**Hand-over note after the visit to the steam-iron maker**

Their household irons scale up at the water outlet. They want a pull-out steam valve with its own selector knob: the user sets the steam with a thumb, and for descaling pulls the valve out by hand, soaks its tip in vinegar and pushes it back. It serves a family of irons and the spares trade, 300,000 a year.

**Use**
- Three settings. Under 50 mm of water: no flow at dry, 10 to 20 g/min at half, 25 to 35 g/min at full.
- 1.5 to 6 N at the fingertip to change a setting; 10,000 changes. The end stops take 30 N.
- It clicks home and comes out at 10 to 30 N. The head survives a 30 N pull, and the tip 5 N sideways while it is fed in blind.
- The tank must not spill past it when the iron is tilted.
- 15 g at most.

**The iron, fixed (depths below the well's seat, on one upright axis)**
- At the seat the well is 29 by 17 mm, with the axis 7 mm from the rear wall. Below, it funnels from 26 mm wide to a 13 mm bore at 15 mm, which runs to 30 mm.
- A latch ledge stands 5.9 mm from the axis on the front side, its underside 7.8 mm down.
- Tank access bore: 9 mm, from 38 to 48 mm down.
- Outlet: a round silicone lip that seals on a smooth pin of 4.9 to 5.1 mm and drags up to 1 N. Its wet edge is 88 mm down, within 0.3 mm, with 15 mm of free room below it.
- Above the seat the head may be 33 mm high, 33 mm wide and 24 mm front to back.
- 150 °C at the lip, up to 70 °C in the well; hard tap water.

**Our side**
We make small plastic, rubber and wire parts. Nothing is machined, painted or glued after forming, and assembly is by hand with simple jigs.

**Design reasoning**

## What the iron's lip dictates

The iron supplies the seal, a round lip 88 mm below the seat, so the valve must bring a 5 mm pin that fills it at dry and lets a trickle past at the other settings. At 50 mm of head, water runs at √(2 × 9.81 × 0.05) = 0.99 m/s. With a discharge coefficient near 0.6, 15 g/min needs about 0.42 mm² and 30 g/min twice that.

The load cases are 30 N on the selector at a stop, 30 N of pull on the head, 5 N across the tip, and seal drag. I allow 2 N of drag: 1 N for the iron's lip and up to 1 N for a tank seal.

## Metering a trickle, and driving it

| Choice | Option | At the brief's limits | Result |
|---|---|---|---|
| Metering | Grooved pin that turns | The lip is round, so the groove is open at every angle | Out |
| | Tapered needle | 0.42 mm² round a 5 mm pin is a gap of 0.027 mm, as small as moulding scatter | Out |
| | Pin that lifts, with a stepped groove | The groove is 1 mm wide, and its depth sets the flow | Chosen |
| Drive | Knob pulled along the axis | About 8 N plus a detent, along the line in which the latch may let go at 10 N | Out |
| | Knob on a steep thread | 4 mm in a quarter turn is a 16 mm lead, 40° on a 6 mm stem; it will not hold itself | Out |
| | Paddle swung sideways, with a cam | Acts across the pull-out direction; hollows in the cam hold the two steam settings | Chosen |

The stem lifts 2.1 mm at half steam and 4 mm at full. The groove begins 1 mm below the lip's wet edge at dry and deepens at 2.9 mm of lift. Every setting is then at least 0.8 mm from the nearest step, which absorbs the iron's 0.3 mm. Below the lip the groove runs into one of four flutes at the tip.

## Keeping the spring's pull inside the frame

The spring pushes the stem shut, so a broken selector does not leave the valve open. To lift the stem, the cam must pull: the stem ends in a hook that reaches round to the far side of the cam. The spring draws the hook onto the cam, and the cam's 8 mm drum into a cradle of the housing. This loop closes in the housing, and the cap's snaps carry none of it.

The spring has 0.5 mm wire, 6 mm outside diameter and 10 active coils. Its rate is 70,000 × 0.5⁴ / (8 × 5.5³ × 10) = 0.33 N/mm. From 38 mm free it sits at 24 mm at dry (4.6 N) and 20 mm at full steam (5.9 N). The lowest force is more than twice the drag.

The steeper of the two opening ramps climbs at 2.6 mm in 23° before its crest is rounded, or 6.5 mm per radian. Against 8 N that is 52 N·mm, or 2.9 N on the paddle 18 mm from the pivot, before friction. Grease on the cam and trough should keep the peak near 4 N, an estimate to be tested.

The settings span 74°. The cap's window stops the paddle 5° beyond each end. Even there the paddle stays within the cap's width.

## A hot tip on a sliding stem

Acetal slides well and springs, but long-term heat limits it to about 100 °C, and the lip runs at 150 °C. A single piece in glass-filled PPS would rub its fibres on the cam. So the stem is acetal and the rod PPS, joined by a snap socket. The rod's tail reaches 22 mm into a blind bore, past the socket's slit, and carries the side load. A brass stem of the same shape, about 1,200 mm³, would weigh 10 g against 1.7 g and break the 15 g limit.

The tank seal is a silicone ring in a groove of the stem. Its thin lip, 9.4 mm as moulded, folds in the 9 mm bore.

## Finding the well and clicking home

A tongue in the housing's guide tube carries a bump that stands 0.5 mm behind the iron's ledge. Its 65° ramp should let go at about 20 N, to be tested. Two clips with thin hooked arms lead the valve into the funnel, and fins behind them limit their bending. Moulded on the housing, the hooked arms would trap the core, which pulls along the rod. They are therefore separate pieces, pressed astride the flange.

## Pieces

| Piece | Material | Process | What it asks of the shape |
|---|---|---|---|
| Housing | Clear PC | Injection moulding, core along the rod, slide for the tongue | Drafted bores, slot open at the tube's end, low steady stress |
| Cap | Black ABS | Injection moulding, polished cavity, two side slides | 1.8 mm wall, 1° draft |
| Guide clip (2) | Black acetal | Injection moulding, pulled across the arms | Open gap between the arms |
| Selector | Black PA6 | Injection moulding, pulled along the pivot | Hollow underneath, cam track in one mould half |
| Stem | Natural acetal | Injection moulding, parted lengthwise, slides for socket and hook | No seam over the hook's nose |
| Spring | Stainless steel 304 | Coiling | Closed ends, guided on the stem |
| Tank seal | Silicone, 50 Shore A | Compression moulding | Parting at the lip's free corner |
| Metering rod | PPS-GF40 | Injection moulding, sleeve slide for the tip | No parting line on the sealing band |

At 300,000 a year, moulds with slides are justified, and every plastic piece leaves its mould in its final colour. PA6 on acetal is an unlike pair, which wears less than acetal on itself. No piece is bought in, only silicone grease.

## Getting the cam behind the hook

1. Press both clips onto the flange.
2. Stretch the seal over the stem's socket, snap in the rod, and slide the spring over the shank.
3. Feed the stem into the tube. A jig holds it 4.5 mm above dry.
4. Grease the cam and trough, and pass the paddle through the cap's window.
5. Bring cap and selector over the hook, lower them 2.3 mm, and push them home until both tabs snap. Release the jig.

## Against the brief

| Target | Verdict |
|---|---|
| Flow | To be tested; worked out as about 14 and 29 g/min. At full the drafted rod is only 4.88 mm across in the lip, just under its 4.9 mm, which may add a little |
| Shut at dry | To be tested; the band in the lip is 4.95 to 4.97 mm, inside 4.9 to 5.1 mm |
| Lip within 0.3 mm | To be tested; the nearest step is 0.8 mm away, but with every tolerance at its limit a hot valve may still give less steam, so the tolerances must be added up and the steps reset before release |
| 1.5 to 6 N at the finger | To be tested; estimated 2.2 to 4 N greased. Dry, at a friction of 0.3, it could reach 10 N and miss, so the grease must be shown to last, or the ramps be made flatter |
| 10,000 changes | To be tested; the rounded crests may bear 70 to 80 MPa, above moist PA6's yield of about 50 MPa, so blunter crests have to be worked out first |
| 30 N at a stop | To be tested; the paddle sees 27 MPa, but the cap's near tab may lift 0.44 of its 0.75 mm hold |
| Latch 10 to 30 N | To be tested; estimated 13 to 28 N |
| 30 N pull on the head | Met at the cap's snaps: 15 N on 4.6 × 0.75 mm is 4 MPa, against about 40 MPa for ABS. To be tested at the rod's joint, which takes the pull if scale holds the tip: barbs 1 mm wide would hold only 26 N at the size limits, and the tip could then stay behind in the iron. The barbs are therefore 1.3 mm wide, in windows of 1.9 mm: 26 × 1.3 = 34 N, to be proved by pulling samples, since wider windows weaken the socket |
| 5 N across the tip | To be tested; 5 × 76.5 = 383 N·mm puts about 46 MPa on the stem's 4.4 mm shank at the collar, against about 65 MPa for acetal. The corner there is drawn sharp, which raises the peak; it needs a radius. The rod's tail sees about 28 MPa |
| No spill | To be tested |
| 15 g | Met, 10 g |
| Room | Met: 29 of 33 mm above the seat, 29.2 of 33 mm wide, 21 of 24 mm deep; the tip reaches 12.5 of 15 mm below the lip's edge |
| 150 °C at the lip, 70 °C in the well | Met at the lip by the PPS rod, good for about 200 °C. Whether the acetal socket, 29.5 mm above, stays under 100 °C with the tank dry has to be worked out; the pressed clips and the snaps are to be tested at 70 °C |
| Vinegar, hard tap water | Met for vinegar at the tip: the rod's 42 mm outside the socket are PPS, which resists it. How fast scale narrows the groove is to be tested |

Two more points stay open. Stretched into its groove, the seal's lip stands about 0.6 mm over the bore instead of 0.4 mm, which adds drag; if the seal then exceeds its 1 N, the lip must be moulded smaller. A spring 10 % strong presses 6.5 N at full steam and stiffens the paddle to match.

design.py (build123d, millimetres) builds the pieces and their assembly, and ends with product, the parts list, where each made piece names the folder of its shop programs. Its other words: bodies: what moves as one, the first standing still; joins: how the copies of a body hold; joints: a tree, each at 0 in the pose drawn; holds_by: the pair that keeps a setting, or hand, or load; stops: copies that meet at the end of a range; followers: pushed along until they touch; springs: their two ends; order: each copy with the way it comes from, and how far; show: about six seconds of the product at work; stands: false if it is held, hung or bolted down; mounted: what a wall, door or bench holds; part_of: the larger machine; limbs: a latch, tab or flap that bends as part of its piece; yearly: how many are made in a year; spec: the ratings, loads, sizes and flows of such a product; turn: leaves its place by turning; aside: pushed off its place meanwhile.

FILE: design.py
"""Pull-out steam valve of a steam iron. X runs along the rod, from the selector's pivot to the tip."""
from math import cos, radians, sin, sqrt, tan

from build123d import *


AXIS_Z = 6.5  # the rod's axis above the floor; the pieces' heights count from that axis
DRAFT, CORE_DRAFT = 1, 0.6
PLAY, SNUG = 0.3, 0.1  # in a running fit, and in a seat
GRIP = 0.08  # a tight seat's interference
CORNER_R, EDGE_R, SMALL_R = 0.8, 0.5, 0.3
FAR = 40  # reaches beyond the head in any direction

# Housing
FLANGE_X, FLANGE_T, FLANGE_W, FLANGE_R = 7.5, 1.5, 27, 2.5
FLANGE_LOW, FLANGE_TOP = -3.6, 7.2  # at the sides; it dips under the tube
FLOOR_X = FLANGE_X + FLANGE_T
TUBE_D, TUBE_BORE, TUBE_L = 11.6, 7.4, 27
CHANNEL_W, CHANNEL_TOP = 4.6, 3.9  # along the bore: it leaves the tongue flat underneath, with room to bend
SLEEVE_X, SLEEVE_W, SLEEVE_H, SLEEVE_BORE = -9, 10.4, 7.4, 5
CRADLE_X, TROUGH_TOP = 0.8, -0.2
SLOT_X, SLOT_W = 21.5, 3.8
TONGUE_L, TONGUE_W, TONGUE_TOP, BUMP_TOP, SLIT = 10, 4, 5.6, 6.4, 1
TONGUE_SIDE = [(-1, 0), (-1, 6.6), (0, 6.6), (0, TONGUE_TOP),  # (x from the floor, z): it thins from its root;
               (7.4, 5.1), (8, BUMP_TOP), (8.3, BUMP_TOP), (TONGUE_L, TONGUE_TOP), (TONGUE_L, 0)]  # 65 degrees hold, 25 lead in
FIN_T, FIN_R = 1.3, 1.5
FIN_PLAN = [(FLOOR_X, 10), (16.2, 8.1), (17.2, 6.6), (19, 6.4), (23, 3.6)]  # (x, y)
HOOD_X, HOOD_Y, HOOD_LOW, HOOD_TOP, HOOD_R, HOOD_WALL = 3.5, 12.8, -3.4, 8.7, 4, 1.4
HOOD_PLAN = [(-0.6, 3.6), (HOOD_X, 8.5), (HOOD_X, FAR), (FLOOR_X, FAR)]  # its roof reaches round the pivot
BARB_X, BARB_Z, BARB_W, BARB_H, BARB_LAND = 5, 2, 4.6, 0.8, 0.3
DECK_Z, TENON_X, TENON_Y, TENON_T = -2.2, -13.1, 8, 1.4  # a deck under the wheel ends in two tenons
DECK_PLAN = [(SLEEVE_X, 2.6), (TENON_X, 2.7), (-11.2, TENON_Y - SNUG), (-8, TENON_Y), (HOOD_X, 12.3), (FLANGE_X, 12.3)]

# Guide clip
CLIP_Z, ARM_T, ARM_PITCH = 1.5, 1, 4
FOOT_X, FOOT_Y, FOOT_H, HEEL_X, TOE = 6.4, 11.2, 5.6, 10.4, 1.1
ARM_ROOT, ARM_KNEE, ARM_TIP = (FLOOR_X, FOOT_Y), (16.3, 9.2), (18.3, 7)  # (x, y)

# Selector
WHEEL_R, WHEEL_TOP_R, WHEEL_CROWN = 12, 9.5, 15
WHEEL_LOW, WHEEL_TOP = -1, 7
WHEEL_WALL, WHEEL_BACK = 1.2, 0.8
PADDLE_R, PADDLE_RAKE, PADDLE_NOSE_R = 20.2, 1, 3
PADDLE_ROOT_T, PADDLE_TIP_T, PADDLE_DRAFT = 5.2, 2.8, 5  # its thickness at the pivot and at the tip; it thins upward
PADDLE_ROOT_Z, PADDLE_TIP_Z = 0.1, 2.2  # its lower edge, at the pivot and at the tip
PADDLE_PLAN = [(0, PADDLE_ROOT_T / 2), (-PADDLE_R, PADDLE_TIP_T / 2)]
PIVOT_D, PIVOT_TOP = 3.4, 9.5
SWING, OVERRUN = 74, 5  # from dry to full steam, and on to each stop
STOP = SWING / 2 + OVERRUN
HALF_TURN, HALF_LIFT, STROKE = 45, 2.1, 4  # the first ramp starts nearer the pivot, so it takes more of the swing
CAM_LIFT = [(0, 0), (36, 3.2), (HALF_TURN, HALF_LIFT), (68, 4.7), (SWING, STROKE), (94, 4.8)]  # (turn, lift)
SHANK_D, HOOK_R = 4.4, 0.8  # the stem's shank ends in a round-nosed hook, which follows the cam
CAM_R = 4.8  # from the pivot to the centre of the hook's nose at dry
CAM_DRAFT = 1.5  # the loaded hook leans as much
CAM_LEAN = (WHEEL_TOP - SHANK_D / 2) * tan(radians(CAM_DRAFT))
DRUM_R = CAM_R - HOOK_R + CAM_LEAN  # the cam's base circle is also the main journal
CREST_R = 0.7  # rounded, the crests stand 0.45 above the hollow at half steam and 0.2 above that at full

# Cap
CAP_W, CAP_WALL, CAP_REAR = 29.4, 1.8, 3.6
TAB_X, TAB_Y, TAB_ROOT_R = 8.5, 14, 1.2
CAP_END = [(-5, 0), (-3.7, CAP_W / 2), (10.4, CAP_W / 2), (15.4, 0)]  # (z, y): chin, hem, shoulder and ridge
CAP_END_R = [30, 1.5, 5, 12]
CAP_SIDE = [(-FAR, FAR), (-0.5, 16), (2.6, 12.2), (CAP_REAR, 9.6), (CAP_REAR, 7.3),  # (x, z): roof,
            (FLANGE_X, 6.3), (FLANGE_X, CLIP_Z + FOOT_H / 2), (TAB_X, CLIP_Z + FOOT_H / 2),  # tab, keyed into the flange's notch,
            (TAB_X, CLIP_Z - FOOT_H / 2), (FLANGE_X, CLIP_Z - FOOT_H / 2), (FLANGE_X, -2.5), (-2.8, -1.8), (-4.4, -1),  # skirt,
            (-7, -0.5), (-10.8, -6), (-FAR, -6)]  # visor
FACE_X, FACE_SLOPE = -14.9, 38
FACE_ARCH = [(7.7, 16), (4.1, 11), (2, 7), (0.6, 3), (0, 0)]  # (set back, y)
WINDOW_LOW, WINDOW_TOP = 0, 8
HOLLOW = [(-2.8, -0.2), (1.5, -0.9), (2.5, 8.6), (-0.8, 8.6)]  # (x, z)
HOLLOW_DEPTH, HOLLOW_R = 0.9, 1.4
RIB_T, RIB_L, RIB_LOW, SILL_X = 1, 8, 7.4, -8.5
RIB_ENDS = [(-PIVOT_D / 2 - PLAY, 0), (HOOD_X, 9.5), (HOOD_X, -9.5)]  # one shuts the pivot's fork, two seat on the hood

# Spring
SPRING_D, WIRE, COILS, SPRING_L = 6, 0.5, 10, 24
SPRING_FREE = 38  # 4.6 N at dry, 5.9 N at full steam

# Stem
STEM_D = 6
HOOK_T, HOOK_FLANK = 1.9, 40
NOSE_X = HOOK_R - CAM_R - HOOK_T
FITTING_LIFT = STROKE + 0.5  # so far a jig lifts the stem while the cam is set behind the hook
SEAT_X = FLOOR_X + SPRING_L
COLLAR_D, COLLAR_L = 7, 1.5  # spring seat and guide
LUG_L, LUG_W, LUG_Y = 3, 3.8, 5.7
SWELL_X, SWELL_L, SWELL_D, BLEND_R = 47, 3, 7, 12
JOINT_X, SOCKET_D, SOCKET_END_D, SOCKET_NOSE = 67.5, 6.3, 5.6, 2
SOCKET_BORE, SOCKET_L, SOCKET_SLIT, CORING_D, CORING_L = 4.4, 11, 1.2, 3.6, 33
CATCH_BACK, CATCH_L, CATCH_W = 5.8, 2.4, 1.9  # windows, from the socket's mouth
KEY_L, KEY_W = 2.4, 2.2

# Tank seal
SEAL_X, SEAL_L, SEAL_D = 53.8, 3, 6.8
LIP_D, LIP_ROOT_T, LIP_T, LIP_RAKE = 9.4, 0.55, 0.3, 30  # thin and raked, so that it folds in a tank bore of 9 mm
GROOVE_D = 5
SEAL_BORE = 4.6  # as moulded; in its groove it is stretched

# Metering rod: its round band shuts the iron's outlet lip until the cam lifts it
ROD_D, ROD_L, TIP_R, TIP_L = 5, 42, 2, 14
FLARE_D, FLARE_L, SEAM_X, SEAM_D = 5.4, 1.5, 19, 5.1
FLUTES, FLUTE_L, FLUTE_W, FLUTE_DEPTH = 4, 7.5, 2, 0.9
OUTLET_X = ROD_L - FLUTE_L - STROKE - 1  # at dry, the wet edge of the iron's lip lies here
METER_W = 1  # a stepped groove leads into the lowest flute; each setting lies about 1 from the nearest step
METER_STEPS = [(1, FLUTE_DEPTH / 2), (2.9, FLUTE_DEPTH)]  # (lift that opens it, depth): 14 and 29 g/min under 50 mm of water
SPIGOT_L, TAIL_L, CATCH_H, CATCH_LAND, CATCH_RAMP = 10.6, 22, 0.25, 0.6, 0.5


def mirrored(half):
    """A whole outline from its points on the +y side."""
    return half + [(x, -y) for x, y in reversed(half) if y]


def polar(radius, angle):
    return radius * cos(radians(angle)), radius * sin(radians(angle))


def prism(plane, outline, reach=FAR):
    """An outline drawn out to both sides of its plane."""
    with BuildPart() as solid:
        with BuildSketch(plane):
            Polygon(*outline, align=None)
        extrude(amount=reach, both=True)
    return solid.part


def drafted_pin(x, diameter, length):
    """A bore or spigot that narrows from x toward the cap."""
    with BuildPart() as pin:
        with BuildSketch(Plane.YZ.offset(x)):
            Circle(diameter / 2)
        extrude(amount=-length, taper=CORE_DRAFT)
    return pin.part


def cap_body(wall=0):
    """The cap's outside, or with a wall the room in it, which is open below."""
    rise, run = polar(1, FACE_SLOPE)
    drop = 4 * wall
    with BuildPart() as body:
        with BuildSketch(Plane.ZY.offset(-TAB_X)) as gable:
            Polygon(*mirrored([(z - drop if z < 0 else z, y) for z, y in CAP_END]), align=None)
            offset(amount=-wall)
            for level in (3, 2, 1, 0):
                fillet(gable.vertices().group_by(Axis.X)[level], max(CAP_END_R[level] - wall, min(CAP_END_R)))
        extrude(amount=FAR, taper=DRAFT)
        with BuildSketch(Plane((-run * FAR / 2, 0, -rise * FAR / 2))):  # the arched face slopes back
            with BuildLine():
                arch = Spline(*[(FACE_X + wall / rise + x, y) for x, y in mirrored(FACE_ARCH)])
                Polyline(arch @ 1, arch @ 1 + (FAR, 0), arch @ 0 + (FAR, 0), arch @ 0)
            make_face()
        extrude(amount=FAR, dir=(run, 0, rise), mode=Mode.INTERSECT)
        fillet(body.faces().filter_by(GeomType.EXTRUSION).edges(), EDGE_R)
    return body.part


def wheel_body(inset=0):
    """The whole crowned wheel, made smaller by inset."""
    top, low = (WHEEL_TOP_R - 0.7 * inset, WHEEL_TOP - inset), WHEEL_LOW + 2 * min(inset, 0)
    with BuildPart() as wheel:
        with BuildSketch(Plane.XZ) as section:
            with BuildLine():
                rim = RadiusArc(top, (WHEEL_R - inset, low), WHEEL_CROWN - inset)
                Polyline(rim @ 1, (0, low), (0, WHEEL_TOP - inset), top)
            make_face()
            fillet(section.vertices().sort_by_distance(top)[0], EDGE_R)
        revolve(axis=Axis.Z)
    return wheel.part


def cap_room():
    """The room in the cap, less its chin and its ribs"""
    with BuildPart() as room:
        add(cap_body(CAP_WALL))
        with BuildPart(mode=Mode.SUBTRACT):
            with Locations((SILL_X, 0, WINDOW_LOW)):
                Box(FAR, FAR, FAR, align=(Align.MAX, Align.CENTER, Align.MAX))
            with BuildSketch(Plane.YZ.offset(SILL_X)):  # a mortise for the housing's tenons; beside it only the sill is left
                with Locations((0, DECK_Z + TENON_T / 2 + SNUG)):
                    Rectangle(CAP_W, CAP_W, align=(Align.CENTER, Align.MAX))
                    Rectangle(2 * (TENON_Y + RIB_T), CAP_W, align=(Align.CENTER, Align.MAX), mode=Mode.SUBTRACT)
                    Rectangle(2 * TENON_Y + SNUG, TENON_T + 2 * SNUG, align=(Align.CENTER, Align.MAX))
            extrude(amount=FACE_X, taper=CORE_DRAFT, mode=Mode.SUBTRACT)
            Cylinder(WHEEL_R - WHEEL_WALL, FAR, mode=Mode.SUBTRACT)  # clears the trough and the stem's hook
        with BuildSketch(*[Pos(x, y, RIB_LOW) * Plane.YZ.location for x, y in RIB_ENDS]):
            Rectangle(RIB_T, FAR, align=(Align.CENTER, Align.MIN))
        extrude(amount=-RIB_L, taper=-CORE_DRAFT, mode=Mode.SUBTRACT)
    return room.part


def make_cap():
    end = [tuple(Vector(point).rotate(Axis.Z, -STOP))[:2] for point in PADDLE_PLAN]
    with BuildPart() as cap:
        add(cap_body())
        with BuildSketch(Plane.XZ) as side:
            Polygon(*CAP_SIDE, align=None)
            fillet(side.vertices().sort_by_distance((CAP_REAR, FLANGE_TOP))[0], TAB_ROOT_R)
        extrude(amount=FAR, both=True, mode=Mode.INTERSECT)
        with BuildPart(mode=Mode.SUBTRACT) as fan:  # the window, whose ends stop the paddle
            with BuildSketch(Plane.XY.offset(WINDOW_LOW)):
                Polygon(*mirrored(end + [(-FAR, FAR / 2)]), align=None)
            extrude(amount=WINDOW_TOP - WINDOW_LOW, taper=PADDLE_DRAFT)
            fillet(fan.edges().filter_by_position(Axis.X, -FAR / 2, -CAM_R), 2 * SMALL_R)
            Cylinder(WHEEL_R / 2, FAR, mode=Mode.SUBTRACT)  # spares the middle rib
        fillet(cap.faces().filter_by(GeomType.EXTRUSION)[0].inner_wires().edges(), SMALL_R)
        add(cap_room(), mode=Mode.SUBTRACT)
        add(wheel_body(-PLAY), mode=Mode.SUBTRACT)
        with BuildPart(mode=Mode.SUBTRACT):
            with BuildSketch(Plane.XZ.offset(CAP_W / 2 - HOLLOW_DEPTH)) as hollow:  # finger hollow
                Polygon(*HOLLOW, align=None)
                fillet(hollow.vertices().sort_by(Axis.Y)[2:], HOLLOW_R)
                fillet(hollow.vertices().sort_by(Axis.Y)[:2], EDGE_R)
            extrude(amount=HOLLOW_DEPTH)
            fillet(faces().sort_by(Axis.Y)[-1].edges(), SMALL_R)
            with BuildSketch(), Locations((CAP_REAR, -TAB_Y)):  # rounded step down to the tab
                RectangleRounded(FAR, CAP_WALL, EDGE_R, align=(Align.MIN, Align.MAX))
            extrude(amount=FAR, both=True)
            with Locations((CAP_REAR, -TAB_Y, BARB_Z)):  # snap window
                Box(BARB_X + SNUG / 2 - CAP_REAR, 2 * CAP_WALL, BARB_W + PLAY, align=(Align.MIN, Align.CENTER, Align.CENTER))
            mirror(about=Plane.XZ)
    return cap.part


def cam_outline():
    """The path of the hook's centre round the selector, less the hook's radius"""
    def centre(turn, radius):
        return polar(radius, 180 + SWING / 2 - turn)

    track = [(turn, CAM_R + lift) for turn, lift in CAM_LIFT]
    with BuildSketch() as cam:
        with BuildLine():
            for (start, low), (end, high) in zip(track, track[1:]):  # ramps of even slope
                ThreePointArc(centre(start, low), centre((start + end) / 2, sqrt(low * high)), centre(end, high))
            Polyline(centre(*track[-1]), (0, 0), centre(*track[0]))
        make_face()
        Circle(CAM_R)
        offset(amount=-HOOK_R - CREST_R)
        offset(amount=CREST_R + CAM_LEAN)  # rounds the crests
    return cam.sketch


def make_selector():
    with BuildPart() as selector:
        with BuildSketch(Plane.XZ) as paddle:
            Polygon((0, PADDLE_ROOT_Z), (0, WHEEL_TOP), (PADDLE_RAKE - PADDLE_R, WHEEL_TOP), (-PADDLE_R, PADDLE_TIP_Z), align=None)
            fillet(paddle.vertices().sort_by(Axis.X)[1], PADDLE_NOSE_R)
            fillet(paddle.vertices().sort_by(Axis.X)[0], CORNER_R)
        extrude(amount=PADDLE_ROOT_T, both=True)
        with BuildSketch():
            Polygon(*mirrored(PADDLE_PLAN), align=None)
        extrude(amount=PIVOT_TOP, taper=PADDLE_DRAFT, mode=Mode.INTERSECT)
        fillet(selector.faces().sort_by(SortBy.AREA)[-2:].edges(), SMALL_R)
        add(wheel_body())
        add(wheel_body(WHEEL_WALL), mode=Mode.SUBTRACT)
        with BuildSketch(Plane.XY.offset(WHEEL_LOW)):  # half a wheel, whose cut corners clear the flange
            with Locations((WHEEL_BACK, 0)):
                Rectangle(FAR, FAR, align=(Align.MAX, Align.CENTER))
            with PolarLocations(FLANGE_X - PLAY, 2, -STOP, 2 * STOP, endpoint=True):
                Rectangle(FAR, FAR, align=(Align.MIN, Align.CENTER), mode=Mode.SUBTRACT)
        extrude(amount=PIVOT_TOP, taper=DRAFT, mode=Mode.INTERSECT)
        with BuildSketch(Plane.XY.offset(WHEEL_TOP)):  # the cam reaches down to the rod's axis
            add(cam_outline())
        extrude(amount=-WHEEL_TOP, taper=CAM_DRAFT)
        with BuildSketch():  # cored from below
            add(cam_outline())
            offset(amount=-WHEEL_WALL - CORNER_R)
            offset(amount=CORNER_R - SNUG)
        extrude(amount=WHEEL_TOP - WHEEL_WALL, taper=CORE_DRAFT, mode=Mode.SUBTRACT)
        with BuildSketch(Plane.XY.offset(WHEEL_TOP)):  # pivot
            Circle(PIVOT_D / 2)
        extrude(amount=PIVOT_TOP - WHEEL_TOP, taper=CORE_DRAFT)
    return selector.part


def tube_bore():
    """The room in the guide tube and the sleeve."""
    end = FLOOR_X + TUBE_L
    with BuildPart() as bore:
        with BuildSketch(Plane.YZ.offset(end)):
            Rectangle(CHANNEL_W, CHANNEL_TOP, align=(Align.CENTER, Align.MIN))
        extrude(amount=-TUBE_L, taper=CORE_DRAFT)
        add([drafted_pin(end, TUBE_BORE, TUBE_L), drafted_pin(FLOOR_X, SLEEVE_BORE, FLOOR_X - SLEEVE_X)])
    return bore.part


def make_housing():
    side = FLANGE_W / 2
    with BuildPart() as housing:
        with BuildSketch(Plane.YZ.offset(FLANGE_X)) as flange:
            Polygon((side, FLANGE_TOP), (-side, FLANGE_TOP), (-side, FLANGE_LOW),
                    (-side / 2, -AXIS_Z), (side / 2, -AXIS_Z), (side, FLANGE_LOW), align=None)
            fillet(flange.vertices().group_by(Axis.Y)[-1], FLANGE_R)
            fillet(flange.vertices().sort_by(Axis.Y)[:4], EDGE_R)
        extrude(amount=FLANGE_T)
        fillet(housing.faces().sort_by(Axis.X)[-1].outer_wire().edges(), SMALL_R)
        with BuildSketch(Plane.YZ.offset(FLOOR_X)):  # guide tube
            Circle(TUBE_D / 2)
        extrude(amount=TUBE_L, taper=CORE_DRAFT)
        root, end = housing.faces().filter_by(GeomType.CONE).edges().filter_by(GeomType.CIRCLE).sort_by(Axis.X)
        fillet(root, SMALL_R)
        fillet(end, EDGE_R)
        with BuildPart():  # fins, which limit how far the clips' arms bend
            with BuildSketch(Plane.YZ.offset(FLOOR_X)):
                with Locations((0, CLIP_Z)), GridLocations(0, ARM_PITCH, 1, 2):
                    Rectangle(FLANGE_W, FIN_T)
            extrude(amount=TUBE_L, taper=CORE_DRAFT)
            with BuildSketch() as plan:
                Polygon(*mirrored(FIN_PLAN), align=None)
                fillet(plan.vertices().sort_by(Axis.X)[2:-2], FIN_R)
            extrude(amount=FAR, both=True, mode=Mode.INTERSECT)
        with Locations((FLOOR_X, 0, 0)):  # slit round the latch tongue
            Box(TONGUE_L + SLIT, TONGUE_W + 2 * SLIT, TUBE_D, align=(Align.MIN, Align.CENTER, Align.MIN), mode=Mode.SUBTRACT)
        with BuildSketch(Plane.XZ) as tongue:  # its bump clicks 0.5 behind a ledge in the iron, and holds about 20 N
            Polygon(*[(FLOOR_X + x, z) for x, z in TONGUE_SIDE], align=None)
            fillet(tongue.vertices().sort_by_distance((FLOOR_X, TONGUE_TOP))[0], CORNER_R)
        extrude(amount=TONGUE_W / 2, both=True)
        with BuildPart():  # a sleeve cradles the cam's drum, and runs on as a trough that takes the hook's side push
            with BuildSketch(Plane.YZ.offset(FLANGE_X)):
                SlotOverall(SLEEVE_W, SLEEVE_H)
            extrude(amount=SLEEVE_X - FLANGE_X, taper=CORE_DRAFT)
            with BuildSketch(Plane.YZ.offset(CRADLE_X)), Locations((0, TROUGH_TOP)):
                Rectangle(FAR, FAR, align=(Align.CENTER, Align.MIN))
            extrude(amount=-FAR, taper=-CORE_DRAFT, mode=Mode.SUBTRACT)
            with BuildSketch(Plane((-PLAY / 2, 0, WHEEL_TOP))):
                Circle(DRUM_R + PLAY / 2)
            extrude(amount=TROUGH_TOP - WHEEL_TOP, taper=CAM_DRAFT, mode=Mode.SUBTRACT)
        with BuildPart() as deck:  # its tenons carry the cap's front, so that the snaps only take the pull
            with BuildSketch(Plane.YZ.offset(TENON_X)), Locations((0, DECK_Z)):
                Rectangle(FLANGE_W, TENON_T)
            extrude(amount=FLANGE_X - TENON_X, taper=-CORE_DRAFT)
            add(prism(Plane.XY, mirrored(DECK_PLAN)), mode=Mode.INTERSECT)
            chamfer(deck.faces().sort_by(Axis.X)[:2].edges().filter_by(Axis.Z, reverse=True), 2 * SNUG)
        with BuildPart():  # the hood plugs into the cap
            with BuildSketch(Plane.YZ.offset(FLANGE_X)):
                RectangleRounded(2 * HOOD_Y, 2 * HOOD_TOP, HOOD_R)
                split(bisect_by=Plane.ZX.offset(HOOD_LOW))
            extrude(amount=FLOOR_X, both=True, taper=CORE_DRAFT)
            with BuildSketch(Plane.YZ.offset(FLANGE_X)):
                RectangleRounded(2 * (HOOD_Y - HOOD_WALL), 2 * (HOOD_TOP - HOOD_WALL), HOOD_R - HOOD_WALL)
            extrude(amount=-FLOOR_X, taper=-CORE_DRAFT, mode=Mode.SUBTRACT)
            add(prism(Plane.XY, mirrored(HOOD_PLAN)), mode=Mode.INTERSECT)
            split(bisect_by=Plane((FLOOR_X, 0, FLANGE_TOP), z_dir=(-1, 0, -1)))
            with BuildSketch(Plane((-PLAY / 2, 0, 0))):  # fork for the pivot, with a flared mouth
                Circle((PIVOT_D + PLAY) / 2)
                Polygon(*mirrored([(0, (PIVOT_D + PLAY) / 2), (-FAR, FAR / 4)]), align=None)
            extrude(amount=FAR, mode=Mode.SUBTRACT)
            Cylinder(WHEEL_R + PLAY, WHEEL_TOP, mode=Mode.SUBTRACT)  # room for the wheel's rim
        with BuildPart():  # barbs for the cap
            with BuildSketch(Plane.XY.offset(BARB_Z)):
                Polygon((HOOD_X, HOOD_Y - SNUG), (BARB_X, HOOD_Y - SNUG), (BARB_X, HOOD_Y + BARB_H),
                        (BARB_X - BARB_LAND, HOOD_Y + BARB_H), align=None)
            extrude(amount=BARB_W / 2, both=True)
            mirror(about=Plane.XZ)
        add(tube_bore(), mode=Mode.SUBTRACT)
        with BuildSketch(Plane.YZ.offset(SLOT_X)):  # slot for the stem's lug
            with Locations((-TUBE_D / 2, 0)):
                Rectangle(TUBE_D, SLOT_W)
        extrude(amount=TUBE_L, taper=-CORE_DRAFT, mode=Mode.SUBTRACT)
        with BuildSketch(Plane.YZ.offset(FOOT_X - SNUG)):  # notches for the clips' feet and the cap's tabs
            with GridLocations(2 * HOOD_Y, 0, 2, 1), Locations((0, CLIP_Z)):
                RectangleRounded(2 * (HOOD_Y - FOOT_Y), FOOT_H + SNUG, SNUG)
        extrude(amount=TUBE_L, mode=Mode.SUBTRACT)
    return housing.part

def arm_line():
    """The middle of a clip's arm, from its root to its hooked tip."""
    with BuildLine() as line:
        leg = Line(ARM_ROOT, ARM_KNEE)
        TangentArc(ARM_KNEE, ARM_TIP, tangent=leg % 1)
    return line.line

def make_guide_clip():
    front, back, toe = FLANGE_X + GRIP / 2, FLOOR_X - GRIP / 2, FOOT_Y - TOE
    with BuildPart() as clip:
        with BuildSketch(*[Plane.XY.offset(z) for z in (-ARM_PITCH / 2, ARM_PITCH / 2)]):  # arms that lead into the iron's well
            trace(arm_line().edges(), ARM_T)
        extrude(amount=ARM_T / 2, both=True)
        split(bisect_by=Plane.YZ.offset(FLOOR_X + PLAY))
        with BuildSketch():  # the foot is pressed astride the flange, under the cap's tab; its heel takes the arms whole
            Polygon((FOOT_X, FOOT_Y - TOE / 2), (front - PLAY, toe), (front, toe + SNUG), (front, FOOT_Y),
                    (back, FOOT_Y), (back, toe), (HEEL_X, toe), (HEEL_X, FOOT_Y + PLAY),
                    (back + PLAY, HOOD_Y + SNUG / 2), (FOOT_X, HOOD_Y + SNUG / 2), align=None)
        extrude(amount=FOOT_H / 2, both=True)
    return clip.part


def cam_notch():
    """The notch in the shank, from the hook's round nose to a ramp that clears the drum at full lift"""
    apex, end = HOOK_R / sin(radians(HOOK_FLANK)) - CAM_R, DRUM_R + FITTING_LIFT + SHANK_D
    run, side = polar(SHANK_D, HOOK_FLANK)
    with BuildPart() as notch:
        with BuildSketch(Plane.XY.offset(-PLAY)) as plan:
            Polygon(*mirrored([(apex, 0), (apex - run, side), (apex - run, SHANK_D), (end, SHANK_D)]), align=None)
            fillet(plan.vertices().sort_by_distance((apex, 0))[0], HOOK_R)
        extrude(amount=FAR)
        chamfer(notch.edges().group_by(Axis.Z)[0].sort_by(Axis.X)[-1], SHANK_D)
        fillet(notch.edges().group_by(Axis.Z)[0], SMALL_R)
    return notch.part


def socket_room():
    """The socket's bore with its slit and one notch: the rod goes in one way only."""
    with BuildPart() as room:
        with BuildSketch(Plane.YZ.offset(JOINT_X)):  # the slit lets it spring over the rod's barbs and grip the spigot
            Rectangle(SOCKET_SLIT, SOCKET_D, align=(Align.CENTER, Align.MAX))
        extrude(amount=-SOCKET_L, taper=CORE_DRAFT)
        fillet(room.edges().filter_by(Axis.Z).group_by(Axis.X)[0], SMALL_R)
        add(drafted_pin(JOINT_X, SOCKET_BORE, SOCKET_L))
        add(drafted_pin(JOINT_X, CORING_D, CORING_L))  # takes the rod's tail; blind, so that no water passes the seal
        with BuildSketch(), Locations((JOINT_X, 0)):
            RectangleRounded(2 * KEY_L, KEY_W, SMALL_R)
        extrude(amount=SOCKET_D)
    return room.part


def make_stem():
    near, far = SEAL_X - SEAL_L / 2, SEAL_X + SEAL_L / 2
    waist, swell, taper = (SWELL_X, STEM_D), (SWELL_X + SWELL_L, SWELL_D), (JOINT_X - SOCKET_NOSE, SOCKET_D)
    steps = [(NOSE_X, 0), (NOSE_X, SHANK_D), (SEAT_X, SHANK_D),  # (x, diameter): shank,
             (SEAT_X, COLLAR_D), (SEAT_X + COLLAR_L, COLLAR_D), (SEAT_X + COLLAR_L, STEM_D),  # collar,
             waist, swell, (near, SWELL_D), (near, GROOVE_D), (far, GROOVE_D),  # seal groove,
             (far, SOCKET_D), taper, (JOINT_X, SOCKET_END_D), (JOINT_X, 0)]  # socket
    with BuildPart() as stem:
        with BuildSketch() as section:
            Polygon(*[(x, d / 2) for x, d in steps], align=None)
            fillet([section.vertices().sort_by_distance((x, d / 2))[0] for x, d in (waist, swell, taper)], BLEND_R)
            fillet(section.vertices().sort_by_distance((SEAL_X, 0))[:2], SMALL_R)
        revolve(axis=Axis.X)
        chamfer(stem.edges().sort_by(Axis.X)[0], 2 * SMALL_R)
        with BuildSketch(Plane.XZ):  # lug
            with Locations((SEAT_X + LUG_L / 2, 0)):
                RectangleRounded(LUG_L, LUG_W, CORNER_R)
        extrude(amount=LUG_Y, taper=CORE_DRAFT)
        fillet(stem.edges().group_by(Axis.Y)[0], EDGE_R)
        add([cam_notch(), socket_room()], mode=Mode.SUBTRACT)
        with BuildSketch(Plane.XZ), Locations((JOINT_X - CATCH_BACK - CATCH_L / 2, 0)):  # two windows
            RectangleRounded(CATCH_L, CATCH_W, SMALL_R)
        extrude(amount=SOCKET_D, both=True, mode=Mode.SUBTRACT)
    return stem.part


def make_tank_seal():
    out, across = Vector(polar(1, -LIP_RAKE)), Vector(polar(1, -LIP_RAKE - 90))
    edge = Vector(LIP_D / 2, 0)  # seals in the tank's bore; the lip's free corner turns away from it
    root = edge - out * (LIP_D - SEAL_D) / 2 / out.X
    with BuildPart() as seal:
        with BuildSketch(Plane.XZ) as section:
            Polygon(edge, root, root + across * LIP_ROOT_T, edge + across * LIP_T, align=None)
            with Locations((SEAL_BORE / 2, 0)):
                Rectangle((SEAL_D - SEAL_BORE) / 2, SEAL_L, align=(Align.MIN, Align.CENTER))
            fillet(section.vertices().sort_by_distance((SEAL_D / 2, 0))[:2], SMALL_R)
        revolve(axis=Axis.Z)
    return seal.part


def make_metering_rod():
    floor, catch_x, catch_y = ROD_D / 2 - FLUTE_DEPTH, -CATCH_BACK - SNUG, SOCKET_BORE / 2 + CATCH_H
    steps = [(0, 0), (0, FLARE_D), (FLARE_L, SEAM_D), (SEAM_X, SEAM_D), (SEAM_X, ROD_D), (ROD_L - TIP_L, ROD_D), (ROD_L - TIP_L, 0)]
    barb = [(PLAY - CATCH_BACK - CATCH_L, catch_y - CATCH_RAMP), (catch_x - CATCH_LAND, catch_y),
            (catch_x, catch_y), (catch_x, catch_y - CATCH_RAMP)]
    with BuildPart() as rod:
        add(drafted_pin(0, CORING_D, TAIL_L))  # the tail carries side loads past the slit, into the closed bore
        chamfer(rod.edges().sort_by(Axis.X)[0], SMALL_R)
        add(drafted_pin(0, SOCKET_BORE + GRIP, SPIGOT_L))  # spigot
        fillet(rod.edges(Select.NEW).filter_by(GeomType.CIRCLE), SMALL_R)
        with BuildPart():  # barbs, which drop into the windows just before the shoulder meets the socket's mouth
            with BuildSketch():
                Polygon(*barb, align=None)
            revolve(axis=Axis.X)
            Box(FAR, FAR, CATCH_W - 2 * SMALL_R, mode=Mode.INTERSECT)
        with BuildSketch(Plane.YZ):  # key for the socket's notch
            Circle(SOCKET_END_D / 2)
            Rectangle(KEY_W - SNUG, SOCKET_D, align=(Align.CENTER, Align.MIN), mode=Mode.INTERSECT)
        extrude(amount=2 * SNUG - KEY_L)
        with BuildSketch():
            Polygon(*[(x, d / 2) for x, d in steps], align=None)
        revolve(axis=Axis.X)
        extrude(rod.faces().sort_by(Axis.X)[-1], amount=TIP_L, taper=CORE_DRAFT)
        fillet(rod.edges().sort_by(Axis.X)[-1], TIP_R)
        with BuildSketch(*[Plane.XY.rotated((k * 360 / FLUTES, 0, 0)).offset(floor) for k in range(FLUTES)]):
            with Locations((ROD_L, 0)):
                RectangleRounded(2 * FLUTE_L, FLUTE_W, EDGE_R)
        extrude(amount=ROD_D, mode=Mode.SUBTRACT)
        for lift, depth in METER_STEPS:
            with BuildSketch(Plane.YZ.offset(OUTLET_X + lift)), Locations((0, depth - ROD_D)):
                Rectangle(METER_W, ROD_D)
            extrude(amount=TIP_L, taper=-CORE_DRAFT, mode=Mode.SUBTRACT)
    return rod.part


def make_spring():
    with BuildPart() as spring:
        with BuildSketch():
            Circle(SPRING_D / 2)
            Circle(SPRING_D / 2 - WIRE, mode=Mode.SUBTRACT)
        extrude(amount=SPRING_L)
    return spring.part


if __name__ == "__main__":
    clip = make_guide_clip()
    assembly = Compound(children=[
        Location((0, 0, AXIS_Z)) * make_housing(),  # Housing-1
        Location((0, 0, AXIS_Z)) * make_cap(),  # Cap-1
        Location((0, 0, AXIS_Z + CLIP_Z)) * clip,  # Guide clip-1
        Location((0, 0, AXIS_Z + CLIP_Z), (180, 0, 0)) * clip,  # Guide clip-2
        Location((0, 0, AXIS_Z), (0, 0, -SWING / 2)) * make_selector(),  # Selector-1
        Location((0, 0, AXIS_Z)) * make_stem(),  # Stem-1
        Location((FLOOR_X, 0, AXIS_Z), (0, 90, 0)) * make_spring(),  # Spring-1
        Location((SEAL_X, 0, AXIS_Z), (0, 90, 0)) * make_tank_seal(),  # Tank seal-1
        Location((JOINT_X, 0, AXIS_Z)) * make_metering_rod(),  # Metering rod-1
    ])

product = {
    "name": "Steam valve with selector",
    "yearly": 300000,
    "part_of": "steam iron",
    "stands": False,
    "mounted": ["Housing-1"],
    "pieces": {
        "Housing": {"folder": "housing", "material": "PC", "finish": "clear"},
        "Cap": {"folder": "cap", "material": "ABS", "finish": "black plastic"},
        "Guide clip": {"folder": "guide_clip", "material": "acetal (POM)", "finish": "black plastic"},
        "Selector": {"folder": "selector", "material": "PA6", "finish": "black plastic"},  # runs well on the acetal hook
        "Stem": {"folder": "stem", "material": "acetal (POM)", "finish": "#dedbc8 plastic"},
        "Spring": {"folder": "spring", "material": "stainless steel 304", "finish": "stainless steel"},
        "Tank seal": {"folder": "tank_seal", "material": "silicone", "finish": "#a09b8a rubber"},
        "Metering rod": {"folder": "metering_rod", "material": "PPS-GF40", "finish": "#332f2f plastic"},
    },
    "bodies": {
        "frame": ["Housing-1", "Cap-1", "Guide clip-1", "Guide clip-2"],
        "selector": ["Selector-1"],
        "stem": ["Stem-1", "Tank seal-1", "Metering rod-1"],
    },
    "joins": [["Cap-1", "Housing-1", "snap"], ["Metering rod-1", "Stem-1", "snap"],
              ["Guide clip-1", "Housing-1", "press"], ["Guide clip-2", "Housing-1", "press"]],
    "joints": [
        {"name": "select", "type": "hinge", "on": "frame", "moves": "selector", "at": [0, 0, AXIS_Z + WHEEL_TOP / 2], "axis": [0, 0, 1],
         "range": [-OVERRUN, SWING + OVERRUN], "holds_by": ["Stem-1", "Selector-1"]},
        {"name": "lift", "type": "slide", "on": "frame", "moves": "stem", "at": [FLOOR_X, 0, AXIS_Z], "axis": [-1, 0, 0],
         "range": [0, STROKE + PLAY]},
    ],
    "stops": [{"joint": "select", "at": end, "between": ["Selector-1", "Cap-1"]} for end in (-OVERRUN, SWING + OVERRUN)],
    "followers": [{"joint": "lift", "between": ["Stem-1", "Selector-1"], "toward": -1}],
    "springs": [{"copy": "Spring-1", "from": ["frame", [FLOOR_X, 0, AXIS_Z]], "to": ["stem", [SEAT_X, 0, AXIS_Z]]}],
    "limbs": [{"name": "latch", "of": "Housing-1", "axis": [0, 1, 0], "range": [0, 4],
               "at": [FLOOR_X, 0, AXIS_Z + (TONGUE_TOP + TUBE_BORE / 2) / 2],
               "box": [[FLOOR_X + EDGE_R, -(TONGUE_W + SLIT) / 2, 0],
                       [FLOOR_X + TONGUE_L + SLIT / 2, (TONGUE_W + SLIT) / 2, FLANGE_TOP]]}],
    "order": [
        {"put": ["Housing-1"]},
        {"put": ["Guide clip-1"], "from": [0, 1, 0], "travel": 10},
        {"put": ["Guide clip-2"], "from": [0, -1, 0], "travel": 10},
        {"group": "plunger", "steps": [
            {"put": ["Stem-1"]},
            {"put": ["Tank seal-1"], "from": [1, 0, 0], "travel": 20},  # stretched over the socket on a cone
            {"put": ["Metering rod-1"], "from": [1, 0, 0], "travel": 15},
            {"put": ["Spring-1"], "from": [-1, 0, 0], "travel": 45}]},
        {"put": ["@plunger"], "from": [1, 0, 0], "travel": 50},
        {"group": "head", "steps": [  # cam and trough first get a trace of silicone grease
            {"put": ["Cap-1"]},
            {"put": ["Selector-1"], "turn": {"at": [0, 0, AXIS_Z], "axis": [0, 0, 1], "angle": SWING / 2},
             "from": [1, 0, 0], "travel": 30}]},
        {"put": ["@head"], "path": [[-FITTING_LIFT, 0, 0], [0, 0, SHANK_D / 2 + SNUG], [-20, 0, 0]],  # over the hook, down, and home
         "aside": {copy: [-FITTING_LIFT, 0, 0] for copy in ("Stem-1", "Tank seal-1", "Metering rod-1")}},
    ],
    "show": [{"move": {"select": turn}, "seconds": 1.5} for turn in (HALF_TURN, SWING, HALF_TURN, 0)],
    "spec": {
        "size": [127, 29, None],
        "grams": 10,
        "work": [{"drive": "select", "by": "finger", "out": "lift", "travel": STROKE, "newtons": 2}],  # against the seals' drag
        "loads": [{"joint": "select", "newtons": 30},  # a finger's full force against the stop
                  {"on": "Cap-1", "newtons": 30, "way": [-1, 0, 0]}],  # the hardest pull out of the iron
    },
}
